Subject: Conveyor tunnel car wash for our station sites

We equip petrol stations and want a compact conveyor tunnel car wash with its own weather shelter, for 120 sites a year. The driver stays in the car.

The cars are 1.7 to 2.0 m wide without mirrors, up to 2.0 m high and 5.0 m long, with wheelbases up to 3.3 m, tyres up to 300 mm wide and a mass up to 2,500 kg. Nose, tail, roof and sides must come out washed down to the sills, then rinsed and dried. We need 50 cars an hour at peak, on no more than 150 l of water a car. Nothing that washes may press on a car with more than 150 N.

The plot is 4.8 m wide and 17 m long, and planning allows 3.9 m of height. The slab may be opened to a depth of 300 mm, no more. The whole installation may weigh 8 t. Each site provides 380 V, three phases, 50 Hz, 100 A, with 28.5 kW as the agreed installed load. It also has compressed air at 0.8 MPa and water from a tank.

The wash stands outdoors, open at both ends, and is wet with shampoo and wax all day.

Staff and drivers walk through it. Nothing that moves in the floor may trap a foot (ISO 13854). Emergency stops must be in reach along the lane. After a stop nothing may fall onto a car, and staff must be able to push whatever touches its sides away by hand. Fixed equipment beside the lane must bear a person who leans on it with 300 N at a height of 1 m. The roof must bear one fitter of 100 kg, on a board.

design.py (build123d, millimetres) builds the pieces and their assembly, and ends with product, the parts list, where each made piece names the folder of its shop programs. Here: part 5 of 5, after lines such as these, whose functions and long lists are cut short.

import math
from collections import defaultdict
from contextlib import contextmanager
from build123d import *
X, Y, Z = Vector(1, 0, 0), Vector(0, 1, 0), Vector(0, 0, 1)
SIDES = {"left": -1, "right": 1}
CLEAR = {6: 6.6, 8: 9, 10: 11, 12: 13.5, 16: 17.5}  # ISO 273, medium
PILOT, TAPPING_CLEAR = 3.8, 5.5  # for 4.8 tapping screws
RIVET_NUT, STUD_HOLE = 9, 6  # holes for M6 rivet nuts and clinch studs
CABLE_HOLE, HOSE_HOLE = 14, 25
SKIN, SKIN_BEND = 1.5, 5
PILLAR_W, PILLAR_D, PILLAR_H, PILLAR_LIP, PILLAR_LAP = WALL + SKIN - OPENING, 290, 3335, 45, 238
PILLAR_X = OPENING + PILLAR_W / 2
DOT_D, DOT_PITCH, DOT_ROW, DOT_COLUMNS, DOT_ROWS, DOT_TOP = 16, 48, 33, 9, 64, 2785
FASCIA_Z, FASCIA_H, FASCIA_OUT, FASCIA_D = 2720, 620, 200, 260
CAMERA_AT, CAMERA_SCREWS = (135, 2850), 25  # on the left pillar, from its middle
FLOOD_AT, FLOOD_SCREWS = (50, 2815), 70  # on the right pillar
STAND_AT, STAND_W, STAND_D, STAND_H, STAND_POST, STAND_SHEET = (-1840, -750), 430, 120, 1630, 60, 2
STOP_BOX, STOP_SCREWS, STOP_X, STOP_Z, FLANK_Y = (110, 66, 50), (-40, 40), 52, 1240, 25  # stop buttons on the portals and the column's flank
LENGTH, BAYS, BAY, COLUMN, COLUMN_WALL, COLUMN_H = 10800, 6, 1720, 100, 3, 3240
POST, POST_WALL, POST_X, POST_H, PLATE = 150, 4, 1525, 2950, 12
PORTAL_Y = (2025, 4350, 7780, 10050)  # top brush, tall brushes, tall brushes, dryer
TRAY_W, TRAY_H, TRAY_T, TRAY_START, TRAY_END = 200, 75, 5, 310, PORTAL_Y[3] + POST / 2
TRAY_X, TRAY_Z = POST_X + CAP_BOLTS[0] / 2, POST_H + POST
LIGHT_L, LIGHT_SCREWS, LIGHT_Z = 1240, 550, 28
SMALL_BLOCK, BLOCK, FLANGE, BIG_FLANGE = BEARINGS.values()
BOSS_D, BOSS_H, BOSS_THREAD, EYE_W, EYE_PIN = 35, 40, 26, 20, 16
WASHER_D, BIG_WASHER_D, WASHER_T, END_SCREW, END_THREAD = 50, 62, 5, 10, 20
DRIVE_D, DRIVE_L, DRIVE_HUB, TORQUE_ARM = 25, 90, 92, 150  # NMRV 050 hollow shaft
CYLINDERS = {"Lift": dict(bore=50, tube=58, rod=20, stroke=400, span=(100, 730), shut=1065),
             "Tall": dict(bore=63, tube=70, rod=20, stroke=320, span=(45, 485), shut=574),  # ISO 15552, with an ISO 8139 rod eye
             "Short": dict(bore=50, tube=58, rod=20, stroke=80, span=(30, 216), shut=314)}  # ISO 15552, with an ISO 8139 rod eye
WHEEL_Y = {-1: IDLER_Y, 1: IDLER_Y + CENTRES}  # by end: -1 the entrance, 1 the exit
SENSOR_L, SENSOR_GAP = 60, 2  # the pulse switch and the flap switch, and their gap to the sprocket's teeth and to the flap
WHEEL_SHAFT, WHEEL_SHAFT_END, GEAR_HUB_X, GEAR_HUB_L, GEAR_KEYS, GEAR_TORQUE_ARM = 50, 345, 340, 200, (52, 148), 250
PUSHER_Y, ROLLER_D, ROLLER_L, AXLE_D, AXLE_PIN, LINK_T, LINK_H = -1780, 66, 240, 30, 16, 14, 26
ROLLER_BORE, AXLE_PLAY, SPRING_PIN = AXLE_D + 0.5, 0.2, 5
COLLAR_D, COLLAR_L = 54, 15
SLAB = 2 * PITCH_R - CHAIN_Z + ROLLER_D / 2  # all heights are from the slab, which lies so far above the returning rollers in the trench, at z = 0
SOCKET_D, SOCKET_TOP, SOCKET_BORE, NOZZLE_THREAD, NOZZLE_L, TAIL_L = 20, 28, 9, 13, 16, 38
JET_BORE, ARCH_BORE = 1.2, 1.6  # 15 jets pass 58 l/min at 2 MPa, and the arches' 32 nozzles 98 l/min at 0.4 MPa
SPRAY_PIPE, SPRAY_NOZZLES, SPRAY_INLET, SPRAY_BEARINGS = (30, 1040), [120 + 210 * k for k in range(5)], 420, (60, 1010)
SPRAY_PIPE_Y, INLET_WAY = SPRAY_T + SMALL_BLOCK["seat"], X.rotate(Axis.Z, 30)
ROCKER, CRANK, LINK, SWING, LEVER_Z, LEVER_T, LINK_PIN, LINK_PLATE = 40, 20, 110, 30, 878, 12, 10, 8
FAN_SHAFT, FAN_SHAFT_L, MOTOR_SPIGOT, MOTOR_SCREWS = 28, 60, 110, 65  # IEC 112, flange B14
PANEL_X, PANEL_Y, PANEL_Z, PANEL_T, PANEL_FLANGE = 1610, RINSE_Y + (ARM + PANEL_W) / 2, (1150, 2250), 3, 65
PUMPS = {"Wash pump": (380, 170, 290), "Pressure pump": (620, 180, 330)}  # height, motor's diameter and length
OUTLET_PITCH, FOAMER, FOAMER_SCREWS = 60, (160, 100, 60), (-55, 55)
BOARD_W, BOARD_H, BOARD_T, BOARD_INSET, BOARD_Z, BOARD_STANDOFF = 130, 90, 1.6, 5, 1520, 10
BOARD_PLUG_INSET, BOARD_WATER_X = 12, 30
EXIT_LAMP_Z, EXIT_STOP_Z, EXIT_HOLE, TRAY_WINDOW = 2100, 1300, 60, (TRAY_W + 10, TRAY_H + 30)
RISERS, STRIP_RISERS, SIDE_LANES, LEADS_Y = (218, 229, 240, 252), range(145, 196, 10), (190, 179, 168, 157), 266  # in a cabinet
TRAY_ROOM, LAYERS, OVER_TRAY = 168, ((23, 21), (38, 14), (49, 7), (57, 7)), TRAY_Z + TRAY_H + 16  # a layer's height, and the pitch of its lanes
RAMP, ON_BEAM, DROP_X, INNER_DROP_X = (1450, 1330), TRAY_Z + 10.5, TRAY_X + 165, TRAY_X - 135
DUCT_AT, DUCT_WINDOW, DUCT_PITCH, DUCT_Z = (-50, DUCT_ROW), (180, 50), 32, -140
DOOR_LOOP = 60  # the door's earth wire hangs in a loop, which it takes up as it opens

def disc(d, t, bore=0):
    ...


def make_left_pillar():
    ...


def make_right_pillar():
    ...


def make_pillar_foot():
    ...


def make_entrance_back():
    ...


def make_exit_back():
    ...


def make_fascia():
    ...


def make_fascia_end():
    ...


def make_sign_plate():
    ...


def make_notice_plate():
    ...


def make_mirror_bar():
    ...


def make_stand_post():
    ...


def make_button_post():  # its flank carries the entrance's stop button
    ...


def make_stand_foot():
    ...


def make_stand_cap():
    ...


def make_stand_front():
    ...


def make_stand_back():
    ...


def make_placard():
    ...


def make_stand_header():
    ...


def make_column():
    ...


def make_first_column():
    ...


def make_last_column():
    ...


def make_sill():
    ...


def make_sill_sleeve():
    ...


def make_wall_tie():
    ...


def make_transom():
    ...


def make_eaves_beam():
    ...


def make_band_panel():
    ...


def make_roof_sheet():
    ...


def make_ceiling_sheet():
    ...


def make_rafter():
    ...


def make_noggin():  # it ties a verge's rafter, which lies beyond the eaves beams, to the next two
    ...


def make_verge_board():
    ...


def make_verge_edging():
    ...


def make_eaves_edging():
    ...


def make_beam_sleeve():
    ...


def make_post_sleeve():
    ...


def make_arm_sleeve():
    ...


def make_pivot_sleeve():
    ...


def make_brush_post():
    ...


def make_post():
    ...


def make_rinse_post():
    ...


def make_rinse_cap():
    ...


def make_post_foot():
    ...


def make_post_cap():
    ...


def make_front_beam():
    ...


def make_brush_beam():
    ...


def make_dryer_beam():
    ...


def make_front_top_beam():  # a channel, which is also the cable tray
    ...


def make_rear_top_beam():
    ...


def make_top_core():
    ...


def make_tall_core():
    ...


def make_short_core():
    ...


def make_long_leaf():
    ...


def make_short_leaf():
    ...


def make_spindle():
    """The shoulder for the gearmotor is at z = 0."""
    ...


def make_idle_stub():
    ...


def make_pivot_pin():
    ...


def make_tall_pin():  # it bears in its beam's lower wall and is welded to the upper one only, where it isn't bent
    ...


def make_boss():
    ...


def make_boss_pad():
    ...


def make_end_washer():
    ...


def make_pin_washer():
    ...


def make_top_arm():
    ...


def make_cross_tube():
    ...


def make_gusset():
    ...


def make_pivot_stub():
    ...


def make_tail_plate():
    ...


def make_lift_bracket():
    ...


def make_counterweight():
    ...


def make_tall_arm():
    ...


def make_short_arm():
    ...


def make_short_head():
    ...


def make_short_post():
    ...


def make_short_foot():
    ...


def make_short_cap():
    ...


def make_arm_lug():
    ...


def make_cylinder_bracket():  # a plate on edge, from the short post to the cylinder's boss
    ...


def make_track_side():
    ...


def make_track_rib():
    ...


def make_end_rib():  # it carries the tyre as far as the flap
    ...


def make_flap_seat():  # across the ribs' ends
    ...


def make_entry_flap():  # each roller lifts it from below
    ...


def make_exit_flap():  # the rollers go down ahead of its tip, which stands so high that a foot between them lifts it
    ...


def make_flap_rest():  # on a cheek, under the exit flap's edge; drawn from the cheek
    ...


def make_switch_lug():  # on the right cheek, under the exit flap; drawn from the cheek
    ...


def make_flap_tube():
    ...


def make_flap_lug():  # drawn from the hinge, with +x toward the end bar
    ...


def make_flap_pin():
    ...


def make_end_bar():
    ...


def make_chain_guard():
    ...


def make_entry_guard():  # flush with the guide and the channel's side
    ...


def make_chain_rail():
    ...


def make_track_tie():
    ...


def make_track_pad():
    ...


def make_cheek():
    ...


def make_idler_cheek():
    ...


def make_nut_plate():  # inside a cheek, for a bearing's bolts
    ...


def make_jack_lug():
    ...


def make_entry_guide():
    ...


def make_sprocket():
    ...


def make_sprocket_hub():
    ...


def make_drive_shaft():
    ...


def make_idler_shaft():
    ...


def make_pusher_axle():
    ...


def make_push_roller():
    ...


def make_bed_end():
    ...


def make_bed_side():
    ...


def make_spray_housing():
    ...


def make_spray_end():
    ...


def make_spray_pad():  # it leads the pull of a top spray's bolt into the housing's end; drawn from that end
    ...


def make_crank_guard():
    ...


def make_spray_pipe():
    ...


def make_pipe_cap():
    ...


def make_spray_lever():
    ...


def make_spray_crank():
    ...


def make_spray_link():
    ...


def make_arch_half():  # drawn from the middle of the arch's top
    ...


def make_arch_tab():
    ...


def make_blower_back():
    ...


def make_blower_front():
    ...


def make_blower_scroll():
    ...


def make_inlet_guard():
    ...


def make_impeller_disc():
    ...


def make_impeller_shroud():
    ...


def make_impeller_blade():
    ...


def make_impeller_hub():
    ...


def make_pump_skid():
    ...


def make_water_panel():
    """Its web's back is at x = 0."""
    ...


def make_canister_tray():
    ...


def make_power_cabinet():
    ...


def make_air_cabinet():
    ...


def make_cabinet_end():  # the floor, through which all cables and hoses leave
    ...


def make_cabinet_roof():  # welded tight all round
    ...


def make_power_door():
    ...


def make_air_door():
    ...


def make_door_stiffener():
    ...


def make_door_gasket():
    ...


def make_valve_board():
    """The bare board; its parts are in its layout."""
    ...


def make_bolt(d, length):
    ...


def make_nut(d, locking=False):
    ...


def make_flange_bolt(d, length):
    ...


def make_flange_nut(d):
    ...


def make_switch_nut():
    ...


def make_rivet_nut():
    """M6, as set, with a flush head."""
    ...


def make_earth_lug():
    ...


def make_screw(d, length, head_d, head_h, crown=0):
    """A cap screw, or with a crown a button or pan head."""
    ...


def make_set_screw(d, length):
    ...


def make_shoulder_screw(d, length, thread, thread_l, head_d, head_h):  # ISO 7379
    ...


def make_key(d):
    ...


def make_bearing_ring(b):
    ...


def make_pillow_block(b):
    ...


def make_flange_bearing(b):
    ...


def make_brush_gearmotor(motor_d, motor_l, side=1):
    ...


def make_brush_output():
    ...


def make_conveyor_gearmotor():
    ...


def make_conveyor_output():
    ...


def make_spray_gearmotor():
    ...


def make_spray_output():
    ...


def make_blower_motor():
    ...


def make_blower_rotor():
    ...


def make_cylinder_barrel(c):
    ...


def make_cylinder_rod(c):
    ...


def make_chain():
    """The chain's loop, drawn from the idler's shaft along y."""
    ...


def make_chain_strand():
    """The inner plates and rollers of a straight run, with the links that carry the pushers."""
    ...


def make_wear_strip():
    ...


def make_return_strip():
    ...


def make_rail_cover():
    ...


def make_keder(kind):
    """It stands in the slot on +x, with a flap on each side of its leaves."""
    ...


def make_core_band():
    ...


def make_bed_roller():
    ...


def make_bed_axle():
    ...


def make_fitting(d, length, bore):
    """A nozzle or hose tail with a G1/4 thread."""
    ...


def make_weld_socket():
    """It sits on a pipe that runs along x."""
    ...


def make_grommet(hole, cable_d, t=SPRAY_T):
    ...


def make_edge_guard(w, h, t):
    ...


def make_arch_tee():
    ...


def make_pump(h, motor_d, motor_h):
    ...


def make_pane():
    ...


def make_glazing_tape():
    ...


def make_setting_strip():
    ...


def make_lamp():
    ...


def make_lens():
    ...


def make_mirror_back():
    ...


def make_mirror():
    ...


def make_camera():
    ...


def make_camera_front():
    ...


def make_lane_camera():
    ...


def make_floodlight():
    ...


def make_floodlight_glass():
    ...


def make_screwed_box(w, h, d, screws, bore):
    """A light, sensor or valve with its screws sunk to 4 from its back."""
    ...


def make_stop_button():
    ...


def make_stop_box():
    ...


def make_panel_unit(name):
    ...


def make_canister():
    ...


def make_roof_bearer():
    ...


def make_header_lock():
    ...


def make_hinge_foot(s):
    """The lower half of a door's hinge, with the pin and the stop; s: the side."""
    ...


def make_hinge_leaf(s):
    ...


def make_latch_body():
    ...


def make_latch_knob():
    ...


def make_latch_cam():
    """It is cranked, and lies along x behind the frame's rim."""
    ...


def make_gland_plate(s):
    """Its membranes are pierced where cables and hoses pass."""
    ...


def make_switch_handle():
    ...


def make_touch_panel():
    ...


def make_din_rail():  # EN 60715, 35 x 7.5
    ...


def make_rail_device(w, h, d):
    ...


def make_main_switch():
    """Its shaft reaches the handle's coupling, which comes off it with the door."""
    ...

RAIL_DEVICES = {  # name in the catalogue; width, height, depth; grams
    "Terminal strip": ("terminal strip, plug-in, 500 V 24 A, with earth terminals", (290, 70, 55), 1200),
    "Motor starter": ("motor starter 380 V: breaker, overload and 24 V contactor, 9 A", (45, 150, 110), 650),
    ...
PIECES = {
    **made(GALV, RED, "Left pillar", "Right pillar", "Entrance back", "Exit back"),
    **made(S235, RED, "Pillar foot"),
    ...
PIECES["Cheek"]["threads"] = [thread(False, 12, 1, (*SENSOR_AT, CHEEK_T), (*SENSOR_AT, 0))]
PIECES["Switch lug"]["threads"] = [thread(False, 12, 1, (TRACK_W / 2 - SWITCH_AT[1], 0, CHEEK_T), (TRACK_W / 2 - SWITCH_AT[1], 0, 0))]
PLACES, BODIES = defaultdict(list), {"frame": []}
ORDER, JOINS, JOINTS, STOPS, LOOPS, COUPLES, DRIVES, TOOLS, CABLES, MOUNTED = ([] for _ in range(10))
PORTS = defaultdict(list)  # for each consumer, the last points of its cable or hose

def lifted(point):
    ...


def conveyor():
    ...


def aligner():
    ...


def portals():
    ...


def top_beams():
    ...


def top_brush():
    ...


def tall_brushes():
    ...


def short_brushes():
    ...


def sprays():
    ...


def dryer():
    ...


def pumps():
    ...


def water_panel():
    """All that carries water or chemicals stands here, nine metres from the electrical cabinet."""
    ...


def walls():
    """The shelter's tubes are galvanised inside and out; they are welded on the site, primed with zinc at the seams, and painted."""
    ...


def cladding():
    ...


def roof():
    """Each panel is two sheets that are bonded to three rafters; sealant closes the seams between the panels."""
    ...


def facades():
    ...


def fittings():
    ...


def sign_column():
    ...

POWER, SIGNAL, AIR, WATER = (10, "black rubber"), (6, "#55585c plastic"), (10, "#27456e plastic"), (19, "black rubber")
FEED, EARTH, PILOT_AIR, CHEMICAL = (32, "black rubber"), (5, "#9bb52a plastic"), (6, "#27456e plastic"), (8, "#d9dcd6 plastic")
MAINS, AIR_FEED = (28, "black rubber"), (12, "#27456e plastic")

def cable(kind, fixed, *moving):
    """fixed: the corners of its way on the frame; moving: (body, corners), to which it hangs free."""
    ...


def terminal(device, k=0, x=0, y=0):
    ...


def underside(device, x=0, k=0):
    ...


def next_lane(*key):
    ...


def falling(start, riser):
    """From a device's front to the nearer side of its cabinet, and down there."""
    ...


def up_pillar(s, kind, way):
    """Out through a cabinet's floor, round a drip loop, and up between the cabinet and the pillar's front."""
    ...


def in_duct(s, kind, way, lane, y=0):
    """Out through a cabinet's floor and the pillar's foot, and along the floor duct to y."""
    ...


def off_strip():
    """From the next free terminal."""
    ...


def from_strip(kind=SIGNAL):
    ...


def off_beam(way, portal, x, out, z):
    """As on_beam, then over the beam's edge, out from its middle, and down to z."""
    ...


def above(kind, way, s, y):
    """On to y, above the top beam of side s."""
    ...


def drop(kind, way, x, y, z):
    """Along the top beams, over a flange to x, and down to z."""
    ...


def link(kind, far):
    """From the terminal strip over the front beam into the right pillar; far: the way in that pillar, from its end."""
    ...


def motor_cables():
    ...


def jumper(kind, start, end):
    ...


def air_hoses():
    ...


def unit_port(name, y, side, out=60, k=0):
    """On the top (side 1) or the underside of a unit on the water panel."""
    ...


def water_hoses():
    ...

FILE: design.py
def signal_cables():
    for portal, face in enumerate(PORTS["Light bar"]):
        end = face.point(-LIGHT_L / 2, 0, 25)
        cable(SIGNAL, off_beam(from_strip(), portal, end.X - 50, end.Y - PORTAL_Y[portal], end.Z) + [end])
    camera, flood = (Vector(s * PILLAR_X + x, 0, z) for s, (x, z) in ((-1, CAMERA_AT), (1, FLOOD_AT)))
    cable(SIGNAL, up_pillar(-1, SIGNAL, off_strip()) + [camera + (0, 100, -200), camera + Y * 100, camera])
    link(SIGNAL, [flood, flood + Y * 100, flood + (0, 100, 60)])
    for device in ("Valve island", "Float valve", "Dump valve", "Air regulator"):
        link(SIGNAL, up_pillar(1, SIGNAL, falling(terminal(device, 0, 0, 18), STRIP_RISERS[-1])))
    for s, face in PORTS["photocell"]:
        top = face.point(0, 0, 12) + Z * 35
        cable(SIGNAL, drop(SIGNAL, from_strip(), s * INNER_DROP_X, top.Y, POST_H) + [top + Z * 500, top])
    for face in PORTS["Stop box"]:
        top = face.point(STOP_BOX[0] / 2, 0, 20)
        cable(SIGNAL, drop(SIGNAL, from_strip(), math.copysign(INNER_DROP_X, top.X), top.Y + 30, POST_H + 60) + [(top.X, top.Y, POST_H - 60), top])
    for k in (0, 1):
        cable(SIGNAL, drop(SIGNAL, from_strip(), *unit_port("Dosing pump", 0, 1, 130, k)))
    top = unit_port("Water valve", 125, 1, 85)
    cable(SIGNAL, drop(SIGNAL, from_strip(), INNER_DROP_X, top.Y, PANEL_Z[1]) + [top + Z * 100, top])
    ends = [(face.point(0, 0, -50), -face.way(Z)) for face in PORTS["lamp"]] + [(face.point(0, 0, -45), -face.way(Z)) for face in PORTS["stop"]]
    for end, out in ends + [(Vector(0, 0, FASCIA_Z), Z), (PORTS["touch"].point(0, 0, -34), -Y)]:
        s, near = 1 if end.X > 0 else -1, end + out * 50
        if end.Y < STAND_AT[1] + STAND_D:  # in the sign column
            lane = next_lane("stand")
            x, y = STAND_AT[0] + 10 * lane - 5, STAND_AT[1] + STAND_D / 2
            cable(SIGNAL, in_duct(-1, SIGNAL, off_strip(), -lane, y) + [(x, y, DUCT_Z), (x, y, 100), (x, near.Y, 400), (x, near.Y, end.Z), end])
        elif end.Z < FASCIA_Z:  # in an exit pillar
            x, z = s * TRAY_X + 8 * next_lane("exit", s) - 4, TRAY_Z + TRAY_H / 2
            cable(SIGNAL, above(SIGNAL, from_strip(), s, TRAY_END + 60) + [(x, LENGTH - PILLAR_D - 100, z), (x, near.Y, z), (near.X, near.Y, near.Z + 300), near, end])
        else:  # in a fascia
            y = TRAY_START + 250 + 10 * next_lane("fascia") if end.Y < LENGTH / 2 else TRAY_END - 10 * next_lane("fascia")
            cable(SIGNAL, above(SIGNAL, from_strip(), s, y) + [(end.X, y, OVER_TRAY), (end.X, near.Y, OVER_TRAY), near, end])
    end, y = PORTS["pulse"], WHEEL_Y[1] + 700  # round the trench's end
    cable(SIGNAL, in_duct(-1, SIGNAL, off_strip(), 2, y) + [(end.X + 60, y, DUCT_Z), (end.X + 60, end.Y, DUCT_Z), end + X * 60, end])


def cabinet_leads():
    under = underside("Main switch")
    cable(MAINS, in_duct(-1, MAINS, [under, under - Z * 50], 1))
    plugs = [PORTS["board"].point(0, j * (BOARD_H / 2 - BOARD_PLUG_INSET), BOARD_STANDOFF + BOARD_T) for j in (1, -1)]
    strip = lambda x: terminal("Terminal strip", 0, x)
    leads = [(terminal("Main switch", 0, -20), terminal("Main contactor")), (terminal("Main contactor", 0, 0, -25), terminal("Main contactor", 1, 0, -25)),
             (terminal("Main contactor", 1), terminal("Circuit breaker", 2, 0, -12)), (terminal("Circuit breaker", 2, 0, 12), terminal("Inverter")),
             *[(terminal("Main switch", 0, 20 * k - 40, 30), terminal("Circuit breaker", k, 0, -12)) for k in (0, 1)],
             (terminal("Circuit breaker", 0, 0, 12), strip(-122)), (terminal("Circuit breaker", 1, 0, 12), terminal("Power supply")),
             (terminal("Main contactor", 1, -25, 25), terminal("Dosing breaker", 0, 0, -12)),
             (terminal("Power supply", 0, 0, 15), terminal("PLC", 0, 40, 15)), (terminal("PLC", 0, 30), terminal("Safety relay")),
             *[(terminal("Safety relay", 0, 0, -20 + 8 * k), terminal("Main contactor", k, 30 * (2 * k - 1), 15)) for k in (0, 1)],
             (terminal("Safety relay", 0, 0, 20), strip(92)), (terminal("Safety relay", 0, 0, 10), plugs[0] + X * 15), (terminal("PLC", 0, 20, 15), plugs[0]),
             (terminal("PLC", 0, 0, 15), strip(138)), (terminal("PLC", 0, -20), terminal("Inverter", 0, 20, 20)), (plugs[1], strip(-32)), (plugs[1] - X * BOARD_WATER_X, strip(47))]
    for k in (0, 6, 12):
        leads += [(terminal("Main contactor", 1, 15, -k - 5), terminal("Motor starter", k + 5, 12, -22)), (terminal("PLC", 0, -40 - 2 * k, -15), terminal("Motor starter", k, 12, 22))]
    for k in (0, 1):
        leads += [(terminal("Dosing breaker", 0, 0, 5 + 10 * k), terminal("Dosing relay", k, 0, -18)), (terminal("PLC", 0, -40 + 8 * k, 5), terminal("Dosing relay", k)),
                  (terminal("Dosing relay", k, 0, 18), strip(30 * k - 138))]
    for k in (k for k in range(18) if k % 6):  # from starter to starter
        start, end = terminal("Motor starter", k - 1, 5, -32), terminal("Motor starter", k, -5, -32)
        cable((4, SIGNAL[1]), [start, start + Y * 18, end + Y * 18, end])
    for start, end in leads:
        jumper(SIGNAL, start, end)


def earth_wires():
    """From the terminal strip to a stud of its own in each entrance pillar, the cabinet, its door and each top beam, which is bolted to the portals and the walls."""
    pillar, cabinet_wall, leaf, beam, far_pillar, far_beam = ([lug.point(40, 0, 0), lug.point(0, 0, 0)] for s in (-1, 1) for lug in PORTS["earth", s])
    cable(EARTH, up_pillar(-1, EARTH, off_strip()) + [pillar[0] - Z * 60] + pillar)
    under, start = underside("Terminal strip", 72), terminal("Terminal strip", 0, 62)
    cable(EARTH, [under, (under.X, under.Y, cabinet_wall[0].Z)] + cabinet_wall)
    loop = leaf[0] - Z * DOOR_LOOP
    cable(EARTH, [start, (start.X, LEADS_Y, start.Z), (start.X, LEADS_Y, loop.Z), loop, loop + Z * DOOR_LOOP / 2], ("left door", leaf))
    way = up_pillar(-1, EARTH, off_strip())
    cable(EARTH, way + [(beam[0].X, way[-1][1], z) for z in (DOT_TOP - 100, beam[0].Z)] + beam[1:])
    link(EARTH, far_pillar[::-1])
    cable(EARTH, above(EARTH, from_strip(EARTH), 1, far_beam[0].Y + 300) + far_beam)


def wiring():
    for lay in (motor_cables, air_hoses, water_hoses, signal_cables, cabinet_leads, earth_wires):
        lay()


def copies(name, piece):
    return [Pos(0, 0, SLAB) * place * piece for place in PLACES[name]]


def washing(seconds, lift, tall, short):
    move = {"conveyor": 64 * seconds, "top brush": 560 * seconds, "top lift": lift, "top spray crank": 280 * seconds}
    for side, s in SIDES.items():
        move[f"{side} spray crank"] = 280 * seconds
        for k in (0, 1):
            spin = 560 * seconds * s
            move |= {f"{side} tall {k + 1} swing": tall[k], f"{side} tall {k + 1} brush": spin * (1 - 2 * k), f"{side} short {k + 1} swing": short[k],
                     f"{side} short {k + 1} brush": spin, f"{side} blower {k + 1}": -1400 * seconds * s}
    return {"move": move, "seconds": 2, "steady": True}


SHOW = [washing(2, 24, (40, 0), (-20, 20)), washing(4, 41, (0, 40), (20, -20)), washing(6, 19, (25, 0), (0, 0))]

if __name__ == "__main__":
    for station in (aligner, conveyor, portals, short_brushes, top_brush, tall_brushes, sprays, dryer, walls, facades, pumps, water_panel, top_beams, cladding, roof, fittings, sign_column, wiring):
        station()

    assembly = Compound(children=[
        *copies("Left pillar", make_left_pillar()),  # Left pillar
        *copies("Right pillar", make_right_pillar()),  # Right pillar
        *copies("Entrance back", make_entrance_back()),  # Entrance back
        *copies("Exit back", make_exit_back()),  # Exit back
        *copies("Pillar foot", make_pillar_foot()),  # Pillar foot
        *copies("Fascia", make_fascia()),  # Fascia
        *copies("Fascia end", make_fascia_end()),  # Fascia end
        *copies("Stand front", make_stand_front()),  # Stand front
        *copies("Stand back", make_stand_back()),  # Stand back
        *copies("Stand header", make_stand_header()),  # Stand header
        *copies("Stand cap", make_stand_cap()),  # Stand cap
        *copies("Band panel", make_band_panel()),  # Band panel
        *copies("Stand post", make_stand_post()),  # Stand post
        *copies("Button post", make_button_post()),  # Button post
        *copies("Stand foot", make_stand_foot()),  # Stand foot
        *copies("Column", make_column()),  # Column
        *copies("First column", make_first_column()),  # First column
        *copies("Last column", make_last_column()),  # Last column
        *copies("Sill", make_sill()),  # Sill
        *copies("Sill sleeve", make_sill_sleeve()),  # Sill sleeve
        *copies("Transom", make_transom()),  # Transom
        *copies("Wall tie", make_wall_tie()),  # Wall tie
        *copies("Eaves beam", make_eaves_beam()),  # Eaves beam
        *copies("Rafter", make_rafter()),  # Rafter
        *copies("Noggin", make_noggin()),  # Noggin
        *copies("Door stiffener", make_door_stiffener()),  # Door stiffener
        *copies("Sign plate", make_sign_plate()),  # Sign plate
        *copies("Notice plate", make_notice_plate()),  # Notice plate
        *copies("Placard", make_placard()),  # Placard
        *copies("Roof sheet", make_roof_sheet()),  # Roof sheet
        *copies("Verge edging", make_verge_edging()),  # Verge edging
        *copies("Eaves edging", make_eaves_edging()),  # Eaves edging
        *copies("Ceiling sheet", make_ceiling_sheet()),  # Ceiling sheet
        *copies("Verge board", make_verge_board()),  # Verge board
        *copies("Brush post", make_brush_post()),  # Brush post
        *copies("Post", make_post()),  # Post
        *copies("Post foot", make_post_foot()),  # Post foot
        *copies("Post cap", make_post_cap()),  # Post cap
        *copies("Front beam", make_front_beam()),  # Front beam
        *copies("Brush beam", make_brush_beam()),  # Brush beam
        *copies("Dryer beam", make_dryer_beam()),  # Dryer beam
        *copies("Front top beam", make_front_top_beam()),  # Front top beam
        *copies("Rear top beam", make_rear_top_beam()),  # Rear top beam
        *copies("Top arm", make_top_arm()),  # Top arm
        *copies("Cross tube", make_cross_tube()),  # Cross tube
        *copies("Gusset", make_gusset()),  # Gusset
        *copies("Tail plate", make_tail_plate()),  # Tail plate
        *copies("Tall arm", make_tall_arm()),  # Tall arm
        *copies("Short arm", make_short_arm()),  # Short arm
        *copies("Short head", make_short_head()),  # Short head
        *copies("Short post", make_short_post()),  # Short post
        *copies("Short foot", make_short_foot()),  # Short foot
        *copies("Short cap", make_short_cap()),  # Short cap
        *copies("Arm lug", make_arm_lug()),  # Arm lug
        *copies("Cylinder bracket", make_cylinder_bracket()),  # Cylinder bracket
        *copies("Boss", make_boss()),  # Boss
        *copies("Mirror bar", make_mirror_bar()),  # Mirror bar
        *copies("Beam sleeve", make_beam_sleeve()),  # Beam sleeve
        *copies("Post sleeve", make_post_sleeve()),  # Post sleeve
        *copies("Arm sleeve", make_arm_sleeve()),  # Arm sleeve
        *copies("Pivot sleeve", make_pivot_sleeve()),  # Pivot sleeve
        *copies("Boss pad", make_boss_pad()),  # Boss pad
        *copies("Lift bracket", make_lift_bracket()),  # Lift bracket
        *copies("Rinse post", make_rinse_post()),  # Rinse post
        *copies("Rinse cap", make_rinse_cap()),  # Rinse cap
        *copies("Pivot stub", make_pivot_stub()),  # Pivot stub
        *copies("Pivot pin", make_pivot_pin()),  # Pivot pin
        *copies("Tall pin", make_tall_pin()),  # Tall pin
        *copies("Counterweight", make_counterweight()),  # Counterweight
        *copies("Spindle", make_spindle()),  # Spindle
        *copies("Idle stub", make_idle_stub()),  # Idle stub
        *copies("End washer", make_end_washer()),  # End washer
        *copies("Pin washer", make_pin_washer()),  # Pin washer
        *copies("Flap pin", make_flap_pin()),  # Flap pin
        *copies("Pusher axle", make_pusher_axle()),  # Pusher axle
        *copies("Spray pipe", make_spray_pipe()),  # Spray pipe
        *copies("Pipe cap", make_pipe_cap()),  # Pipe cap
        *copies("Spray lever", make_spray_lever()),  # Spray lever
        *copies("Spray crank", make_spray_crank()),  # Spray crank
        *copies("Crank guard", make_crank_guard()),  # Crank guard
        *copies("Arch half", make_arch_half()),  # Arch half
        *copies("Arch tab", make_arch_tab()),  # Arch tab
        *copies("Water panel", make_water_panel()),  # Water panel
        *copies("Canister tray", make_canister_tray()),  # Canister tray
        *copies("Spray housing", make_spray_housing()),  # Spray housing
        *copies("Spray end", make_spray_end()),  # Spray end
        *copies("Spray pad", make_spray_pad()),  # Spray pad
        *copies("Top core", make_top_core()),  # Top core
        *copies("Tall core", make_tall_core()),  # Tall core
        *copies("Short core", make_short_core()),  # Short core
        *copies("Long leaf", make_long_leaf()),  # Long leaf
        *copies("Short leaf", make_short_leaf()),  # Short leaf
        *copies("Track side", make_track_side()),  # Track side
        *copies("Track rib", make_track_rib()),  # Track rib
        *copies("End rib", make_end_rib()),  # End rib
        *copies("End bar", make_end_bar()),  # End bar
        *copies("Chain guard", make_chain_guard()),  # Chain guard
        *copies("Chain rail", make_chain_rail()),  # Chain rail
        *copies("Track tie", make_track_tie()),  # Track tie
        *copies("Track pad", make_track_pad()),  # Track pad
        *copies("Cheek", make_cheek()),  # Cheek
        *copies("Idler cheek", make_idler_cheek()),  # Idler cheek
        *copies("Entry guard", make_entry_guard()),  # Entry guard
        *copies("Nut plate", make_nut_plate()),  # Nut plate
        *copies("Entry flap", make_entry_flap()),  # Entry flap
        *copies("Exit flap", make_exit_flap()),  # Exit flap
        *copies("Flap rest", make_flap_rest()),  # Flap rest
        *copies("Flap tube", make_flap_tube()),  # Flap tube
        *copies("Flap lug", make_flap_lug()),  # Flap lug
        *copies("Switch lug", make_switch_lug()),  # Switch lug
        *copies("Flap seat", make_flap_seat()),  # Flap seat
        *copies("Jack lug", make_jack_lug()),  # Jack lug
        *copies("Entry guide", make_entry_guide()),  # Entry guide
        *copies("Bed end", make_bed_end()),  # Bed end
        *copies("Bed side", make_bed_side()),  # Bed side
        *copies("Pump skid", make_pump_skid()),  # Pump skid
        *copies("Sprocket", make_sprocket()),  # Sprocket
        *copies("Sprocket hub", make_sprocket_hub()),  # Sprocket hub
        *copies("Impeller disc", make_impeller_disc()),  # Impeller disc
        *copies("Impeller blade", make_impeller_blade()),  # Impeller blade
        *copies("Impeller shroud", make_impeller_shroud()),  # Impeller shroud
        *copies("Impeller hub", make_impeller_hub()),  # Impeller hub
        *copies("Drive shaft", make_drive_shaft()),  # Drive shaft
        *copies("Idler shaft", make_idler_shaft()),  # Idler shaft
        *copies("Push roller", make_push_roller()),  # Push roller
        *copies("Spray link", make_spray_link()),  # Spray link
        *copies("Blower back", make_blower_back()),  # Blower back
        *copies("Blower front", make_blower_front()),  # Blower front
        *copies("Blower scroll", make_blower_scroll()),  # Blower scroll
        *copies("Inlet guard", make_inlet_guard()),  # Inlet guard
        *copies("Power cabinet", make_power_cabinet()),  # Power cabinet
        *copies("Air cabinet", make_air_cabinet()),  # Air cabinet
        *copies("Cabinet end", make_cabinet_end()),  # Cabinet end
        *copies("Cabinet roof", make_cabinet_roof()),  # Cabinet roof
        *copies("Power door", make_power_door()),  # Power door
        *copies("Air door", make_air_door()),  # Air door
        *copies("Door gasket", make_door_gasket()),  # Door gasket
        *copies("Valve board", make_valve_board()),  # Valve board
        *copies("Bolt M10x35", make_bolt(10, 35)),  # Bolt M10x35
        *copies("Bolt M12x30", make_bolt(12, 30)),  # Bolt M12x30
        *copies("Bolt M12x40", make_bolt(12, 40)),  # Bolt M12x40
        *copies("Bolt M12x50", make_bolt(12, 50)),  # Bolt M12x50
        *copies("Bolt M12x170", make_bolt(12, 170)),  # Bolt M12x170
        *copies("Bolt M12x180", make_bolt(12, 180)),  # Bolt M12x180
        *copies("Bolt M16x220", make_bolt(16, 220)),  # Bolt M16x220
        *copies("Flange bolt M10x35", make_flange_bolt(10, 35)),  # Flange bolt M10x35
        *copies("Flange bolt M14x140", make_flange_bolt(14, 140)),  # Flange bolt M14x140
        *copies("Flange bolt M14x160", make_flange_bolt(14, 160)),  # Flange bolt M14x160
        *copies("Flange bolt M14x190", make_flange_bolt(14, 190)),  # Flange bolt M14x190
        *copies("Flange bolt M16x40", make_flange_bolt(16, 40)),  # Flange bolt M16x40
        *copies("Flange bolt M16x160", make_flange_bolt(16, 160)),  # Flange bolt M16x160
        *copies("Flange nut M10", make_flange_nut(10)),  # Flange nut M10
        *copies("Flange nut M14", make_flange_nut(14)),  # Flange nut M14
        *copies("Flange nut M16", make_flange_nut(16)),  # Flange nut M16
        *copies("Lock nut M6", make_nut(6, locking=True)),  # Lock nut M6
        *copies("Lock nut M10", make_nut(10, locking=True)),  # Lock nut M10
        *copies("Lock nut M12", make_nut(12, locking=True)),  # Lock nut M12
        *copies("Nut M12", make_switch_nut()),  # Nut M12
        *copies("Nut M16", make_nut(16)),  # Nut M16
        *copies("End screw", make_bolt(END_SCREW, 20)),  # End screw
        *copies("Set screw M6x6", make_set_screw(6, 6)),  # Set screw M6x6
        *copies("Set screw M6x10", make_set_screw(6, 10)),  # Set screw M6x10
        *copies("Set screw M8x10", make_set_screw(8, 10)),  # Set screw M8x10
        *copies("Set screw M8x20", make_set_screw(8, 20)),  # Set screw M8x20
        *copies("Core screw", make_screw(8, 40, 13, 8)),  # Core screw
        *copies("Screw M6", make_screw(6, 12, 10.5, 3.3, 2.3)),  # Screw M6
        *copies("Screw M6x20", make_screw(6, 20, 10.5, 3.3, 2.3)),  # Screw M6x20
        *copies("Screw M8", make_screw(8, 16, 14, 4.4, 3.2)),  # Screw M8
        *copies("Screw M3", make_screw(3, 6, 5.6, 2.4, 1.2)),  # Screw M3
        *copies("Tapping screw", make_screw(4.8, 13, 9.1, 4, 1.8)),  # Tapping screw
        *copies("Earth stud", disc(STUD_HOLE, 16)),  # Earth stud
        *copies("Earth lug", make_earth_lug()),  # Earth lug
        *copies("Rivet nut", make_rivet_nut()),  # Rivet nut
        *copies("Spring pin", disc(SPRING_PIN, LINK_H)),  # Spring pin
        *copies("Standoff", disc(6, BOARD_STANDOFF, 3)),  # Standoff
        *copies("Roof screw", make_screw(6, 60, 19, 7, 5)),  # Roof screw
        *copies("Anchor M12", make_bolt(12, 100)),  # Anchor M12
        *copies("Sill anchor", make_bolt(12, 200)),  # Sill anchor
        *copies("Anchor M16", make_bolt(16, 130)),  # Anchor M16
        *copies("Eye pin", make_shoulder_screw(EYE_PIN, EYE_W, 12, 18, 24, 11)),  # Eye pin
        *copies("Link pin", make_shoulder_screw(LINK_PIN, 10, 8, 11, 16, 7)),  # Link pin
        *copies("Spindle key", make_key(DRIVE_D)),  # Spindle key
        *copies("Fan key", make_key(FAN_SHAFT)),  # Fan key
        *copies("Shaft key", make_key(WHEEL_SHAFT)),  # Shaft key
        *copies("UCP205 housing", make_pillow_block(SMALL_BLOCK)),  # UCP205 housing
        *copies("UCP205 ring", make_bearing_ring(SMALL_BLOCK)),  # UCP205 ring
        *copies("UCP208 housing", make_pillow_block(BLOCK)),  # UCP208 housing
        *copies("UCP208 ring", make_bearing_ring(BLOCK)),  # UCP208 ring
        *copies("UCFL208 housing", make_flange_bearing(FLANGE)),  # UCFL208 housing
        *copies("UCFL208 ring", make_bearing_ring(FLANGE)),  # UCFL208 ring
        *copies("UCFL210 housing", make_flange_bearing(BIG_FLANGE)),  # UCFL210 housing
        *copies("UCFL210 ring", make_bearing_ring(BIG_FLANGE)),  # UCFL210 ring
        *copies("Lift cylinder", make_cylinder_barrel(CYLINDERS["Lift"])),  # Lift cylinder
        *copies("Lift rod", make_cylinder_rod(CYLINDERS["Lift"])),  # Lift rod
        *copies("Tall cylinder", make_cylinder_barrel(CYLINDERS["Tall"])),  # Tall cylinder
        *copies("Tall rod", make_cylinder_rod(CYLINDERS["Tall"])),  # Tall rod
        *copies("Short cylinder", make_cylinder_barrel(CYLINDERS["Short"])),  # Short cylinder
        *copies("Short rod", make_cylinder_rod(CYLINDERS["Short"])),  # Short rod
        *copies("Left gearmotor", make_brush_gearmotor(140, 220, -1)),  # Left gearmotor
        *copies("Right gearmotor", make_brush_gearmotor(140, 220)),  # Right gearmotor
        *copies("Brush output", make_brush_output()),  # Brush output
        *copies("Top gearmotor", make_brush_gearmotor(150, 250)),  # Top gearmotor
        *copies("Top output", make_brush_output()),  # Top output
        *copies("Conveyor gearmotor", make_conveyor_gearmotor()),  # Conveyor gearmotor
        *copies("Conveyor output", make_conveyor_output()),  # Conveyor output
        *copies("Spray gearmotor", make_spray_gearmotor()),  # Spray gearmotor
        *copies("Spray output", make_spray_output()),  # Spray output
        *copies("Blower motor", make_blower_motor()),  # Blower motor
        *copies("Blower rotor", make_blower_rotor()),  # Blower rotor
        *copies("Chain", make_chain()),  # Chain
        *copies("Chain strand", make_chain_strand()),  # Chain strand
        *copies("Wear strip", make_wear_strip()),  # Wear strip
        *copies("Return strip", make_return_strip()),  # Return strip
        *copies("Rail cover", make_rail_cover()),  # Rail cover
        *copies("Long keder", make_keder("Long")),  # Long keder
        *copies("Short keder", make_keder("Short")),  # Short keder
        *copies("Core band", make_core_band()),  # Core band
        *copies("Clamp collar", disc(COLLAR_D, COLLAR_L, AXLE_D)),  # Clamp collar
        *copies("Bed roller", make_bed_roller()),  # Bed roller
        *copies("Bed axle", make_bed_axle()),  # Bed axle
        *copies("Weld socket", make_weld_socket()),  # Weld socket
        *copies("Jet", make_fitting(11, NOZZLE_L, JET_BORE)),  # Jet
        *copies("Nozzle", make_fitting(11, NOZZLE_L, ARCH_BORE)),  # Nozzle
        *copies("Hose tail", make_fitting(13, TAIL_L, SOCKET_BORE)),  # Hose tail
        *copies("Arch tee", make_arch_tee()),  # Arch tee
        *copies("Wash pump", make_pump(*PUMPS["Wash pump"])),  # Wash pump
        *copies("Pressure pump", make_pump(*PUMPS["Pressure pump"])),  # Pressure pump
        *copies("Pane", make_pane()),  # Pane
        *copies("Glazing tape", make_glazing_tape()),  # Glazing tape
        *copies("Setting strip", make_setting_strip()),  # Setting strip
        *copies("Lamp", make_lamp()),  # Lamp
        *copies("Red lens", make_lens()),  # Red lens
        *copies("Green lens", make_lens()),  # Green lens
        *copies("Mirror back", make_mirror_back()),  # Mirror back
        *copies("Mirror", make_mirror()),  # Mirror
        *copies("Camera", make_camera()),  # Camera
        *copies("Camera front", make_camera_front()),  # Camera front
        *copies("Lane camera", make_lane_camera()),  # Lane camera
        *copies("Floodlight", make_floodlight()),  # Floodlight
        *copies("Floodlight glass", make_floodlight_glass()),  # Floodlight glass
        *copies("Light bar", make_screwed_box(LIGHT_L, 56, 50, (-LIGHT_SCREWS, LIGHT_SCREWS), CLEAR[6])),  # Light bar
        *copies("Lift valve", make_screwed_box(70, 90, 40, (0,), CLEAR[6])),  # Lift valve

        *copies("Photocell", make_screwed_box(50, 70, 24, (0,), TAPPING_CLEAR)),  # Photocell
        *copies("Pulse switch", make_set_screw(12, SENSOR_L)),  # Pulse switch
        *copies("Flap switch", make_set_screw(12, SENSOR_L)),  # Flap switch
        *copies("Stop button", make_stop_button()),  # Stop button
        *copies("Stop box", make_stop_box()),  # Stop box
        *copies("Switch handle", make_switch_handle()),  # Switch handle
        *copies("Button nut", disc(30, 8, 22)),  # Button nut
        *copies("Touch panel", make_touch_panel()),  # Touch panel
        *copies("Grommet", make_grommet(CABLE_HOLE, POWER[0])),  # Grommet
        *copies("Hose grommet", make_grommet(HOSE_HOLE, WATER[0])),  # Hose grommet
        *copies("Exit grommet", make_grommet(EXIT_HOLE, 44, SKIN)),  # Exit grommet
        *copies("Edge guard", make_edge_guard(*TRAY_WINDOW, 4)),  # Edge guard
        *copies("Power gland plate", make_gland_plate(-1)),  # Power gland plate
        *copies("Air gland plate", make_gland_plate(1)),  # Air gland plate
        *copies("Left hinge foot", make_hinge_foot(-1)),  # Left hinge foot
        *copies("Left hinge leaf", make_hinge_leaf(-1)),  # Left hinge leaf
        *copies("Right hinge foot", make_hinge_foot(1)),  # Right hinge foot
        *copies("Right hinge leaf", make_hinge_leaf(1)),  # Right hinge leaf
        *copies("Latch body", make_latch_body()),  # Latch body
        *copies("Latch knob", make_latch_knob()),  # Latch knob
        *copies("Latch cam", make_latch_cam()),  # Latch cam
        *copies("Header lock", make_header_lock()),  # Header lock
        *copies("Roof bearer", make_roof_bearer()),  # Roof bearer
        *copies("DIN rail", make_din_rail()),  # DIN rail
        *copies("Terminal strip", make_rail_device(*RAIL_DEVICES["Terminal strip"][1])),  # Terminal strip
        *copies("Motor starter", make_rail_device(*RAIL_DEVICES["Motor starter"][1])),  # Motor starter
        *copies("PLC", make_rail_device(*RAIL_DEVICES["PLC"][1])),  # PLC
        *copies("Safety relay", make_rail_device(*RAIL_DEVICES["Safety relay"][1])),  # Safety relay
        *copies("Power supply", make_rail_device(*RAIL_DEVICES["Power supply"][1])),  # Power supply
        *copies("Inverter", make_rail_device(*RAIL_DEVICES["Inverter"][1])),  # Inverter
        *copies("Circuit breaker", make_rail_device(*RAIL_DEVICES["Circuit breaker"][1])),  # Circuit breaker
        *copies("Dosing breaker", make_rail_device(*RAIL_DEVICES["Dosing breaker"][1])),  # Dosing breaker
        *copies("Dosing relay", make_rail_device(*RAIL_DEVICES["Dosing relay"][1])),  # Dosing relay
        *copies("Main switch", make_main_switch()),  # Main switch
        *copies("Main contactor", make_rail_device(*RAIL_DEVICES["Main contactor"][1])),  # Main contactor
        *copies("Valve island", make_rail_device(*RAIL_DEVICES["Valve island"][1])),  # Valve island
        *copies("Air regulator", make_rail_device(*RAIL_DEVICES["Air regulator"][1])),  # Air regulator
        *copies("Dump valve", make_rail_device(*RAIL_DEVICES["Dump valve"][1])),  # Dump valve
        *copies("Float valve", make_rail_device(*RAIL_DEVICES["Float valve"][1])),  # Float valve
        *copies("Water valve", make_panel_unit("Water valve")),  # Water valve
        *copies("Jet manifold", make_panel_unit("Jet manifold")),  # Jet manifold
        *copies("Dosing pump", make_panel_unit("Dosing pump")),  # Dosing pump
        *copies("Canister", make_canister()),  # Canister
        *copies("Foam generator", make_screwed_box(*FOAMER, FOAMER_SCREWS, CLEAR[6])),  # Foam generator
    ])

    product = {
        "name": "Conveyor tunnel car wash with nine brushes",
        "yearly": 120,
        "pieces": PIECES, "bodies": BODIES, "joins": JOINS, "joints": JOINTS, "stops": STOPS, "loops": LOOPS, "couples": COUPLES, "drives": DRIVES, "tools": TOOLS,
        # Supply rails
        #   380 V, three-phase, 100 A: from the site by the 28 mm cable (5 x 25 mm2) in the floor duct, to the main switch (100 A), whose handle is in the door,
        #     and through both main contactors (95 A) to the starters, which have their own breakers, and by breaker 3 to the inverter.
        #     All loads together take 64 A; the PLC starts blowers and pumps one after another, two seconds apart
        #   220 V, 1 A: phase to neutral, by breaker 1 to the terminal strip; three light bars and the floodlight
        #   220 V, 0.5 A: from behind the main contactors by the dosing breaker, and by a relay on a PLC output to each dosing pump
        #   24 V, 10 A: from the power supply, which is behind breaker 2; PLC, safety relay, lamps, cameras and sensors; through the safety relay: contactor coils, dump valve and valve board (1.5 A)
        #   Air, 0.8 MPa, 0.2 m3/min: from the site through the lockable shut-off, the regulator and the dump valve to the valve island and the float valve
        #   Water, about 113 l a car: from the site's tank through the wash pump to the water valves, and through the pressure pump to the jet manifold
        #   Shampoo and wax: from a canister each through its dosing pump to the injector behind the foam valve and the rinse valve
        #   Earth: from the mains cable to the terminal strip, and on by a 6 mm2 wire to each stud, and in each motor's and lamp's cable; the air cabinet has 24 V only
        # Motors, each on a 10 mm cable, 4 x 1.5 mm2, with its earth, along the left top beam
        #   starters 1 to 3: spray swings, 0.6 A; 4: top brush, 1.6 A; 5 to 8: short brushes, and 9 to 12: tall brushes, 1.1 A; 13 to 16: blowers, 8 A; 17, 18: pumps, 3.4 and 8 A
        #   inverter: conveyor, 5 A, along the left floor duct. The PLC reads the brushes' currents as their pressure on the car.
        #   exit flap's switch: fed with 24 V by the inverter, with both safe outputs on its safe torque off; the inverter is set to start again only on a new command
        #   top lift: the float valve, on a PLC's analogue output, feeds the cap ends only, and the rod ends breathe through silencers, so the brush never presses with more than its weight
        #   valve board output 1: the pilot air that holds the lift's check valves open; 2 to 5: two short pairs, two tall pairs;
        #     6: the foam arch's water and air; 7: both wash arches; 8: the rinse arch. The jets run whenever the pressure pump does
        # Inputs, lamps, valves and dosing pumps, each on a 6 mm screened cable of its own from the terminal strip
        #   nine stop buttons: in series on both channels of the safety relay, which drops both main contactors, the valve board and the dump valve.
        #     The side arms then go limp, and the check valves shut: the top brush stays where it is, and can be lifted by hand
        "cables": CABLES,
        "order": ORDER, "show": SHOW,
        "carries": [{"on": ["Track rib-2", "Track rib-3"], "newtons": 6200}],  # one wheel of a car of 2,500 kg
        "stands": False, "mounted": MOUNTED,  # anchored to a concrete slab, in whose trench the conveyor hangs
        "spec": {"grams": 7200000, "volts": 380, "watts": 28500,
                 "flows": [{"of": "water", "bar": 20, "in": lifted(pipe.point(INLET_WAY * (SOCKET_TOP + TAIL_L - 2) + Z * SPRAY_INLET)),
                            "out": lifted(pipe.point(0, SOCKET_TOP + NOZZLE_L - 2, SPRAY_NOZZLES[-1])), "bore": JET_BORE}
                           for _, pipe in [PORTS["left spray"]]]},
    }
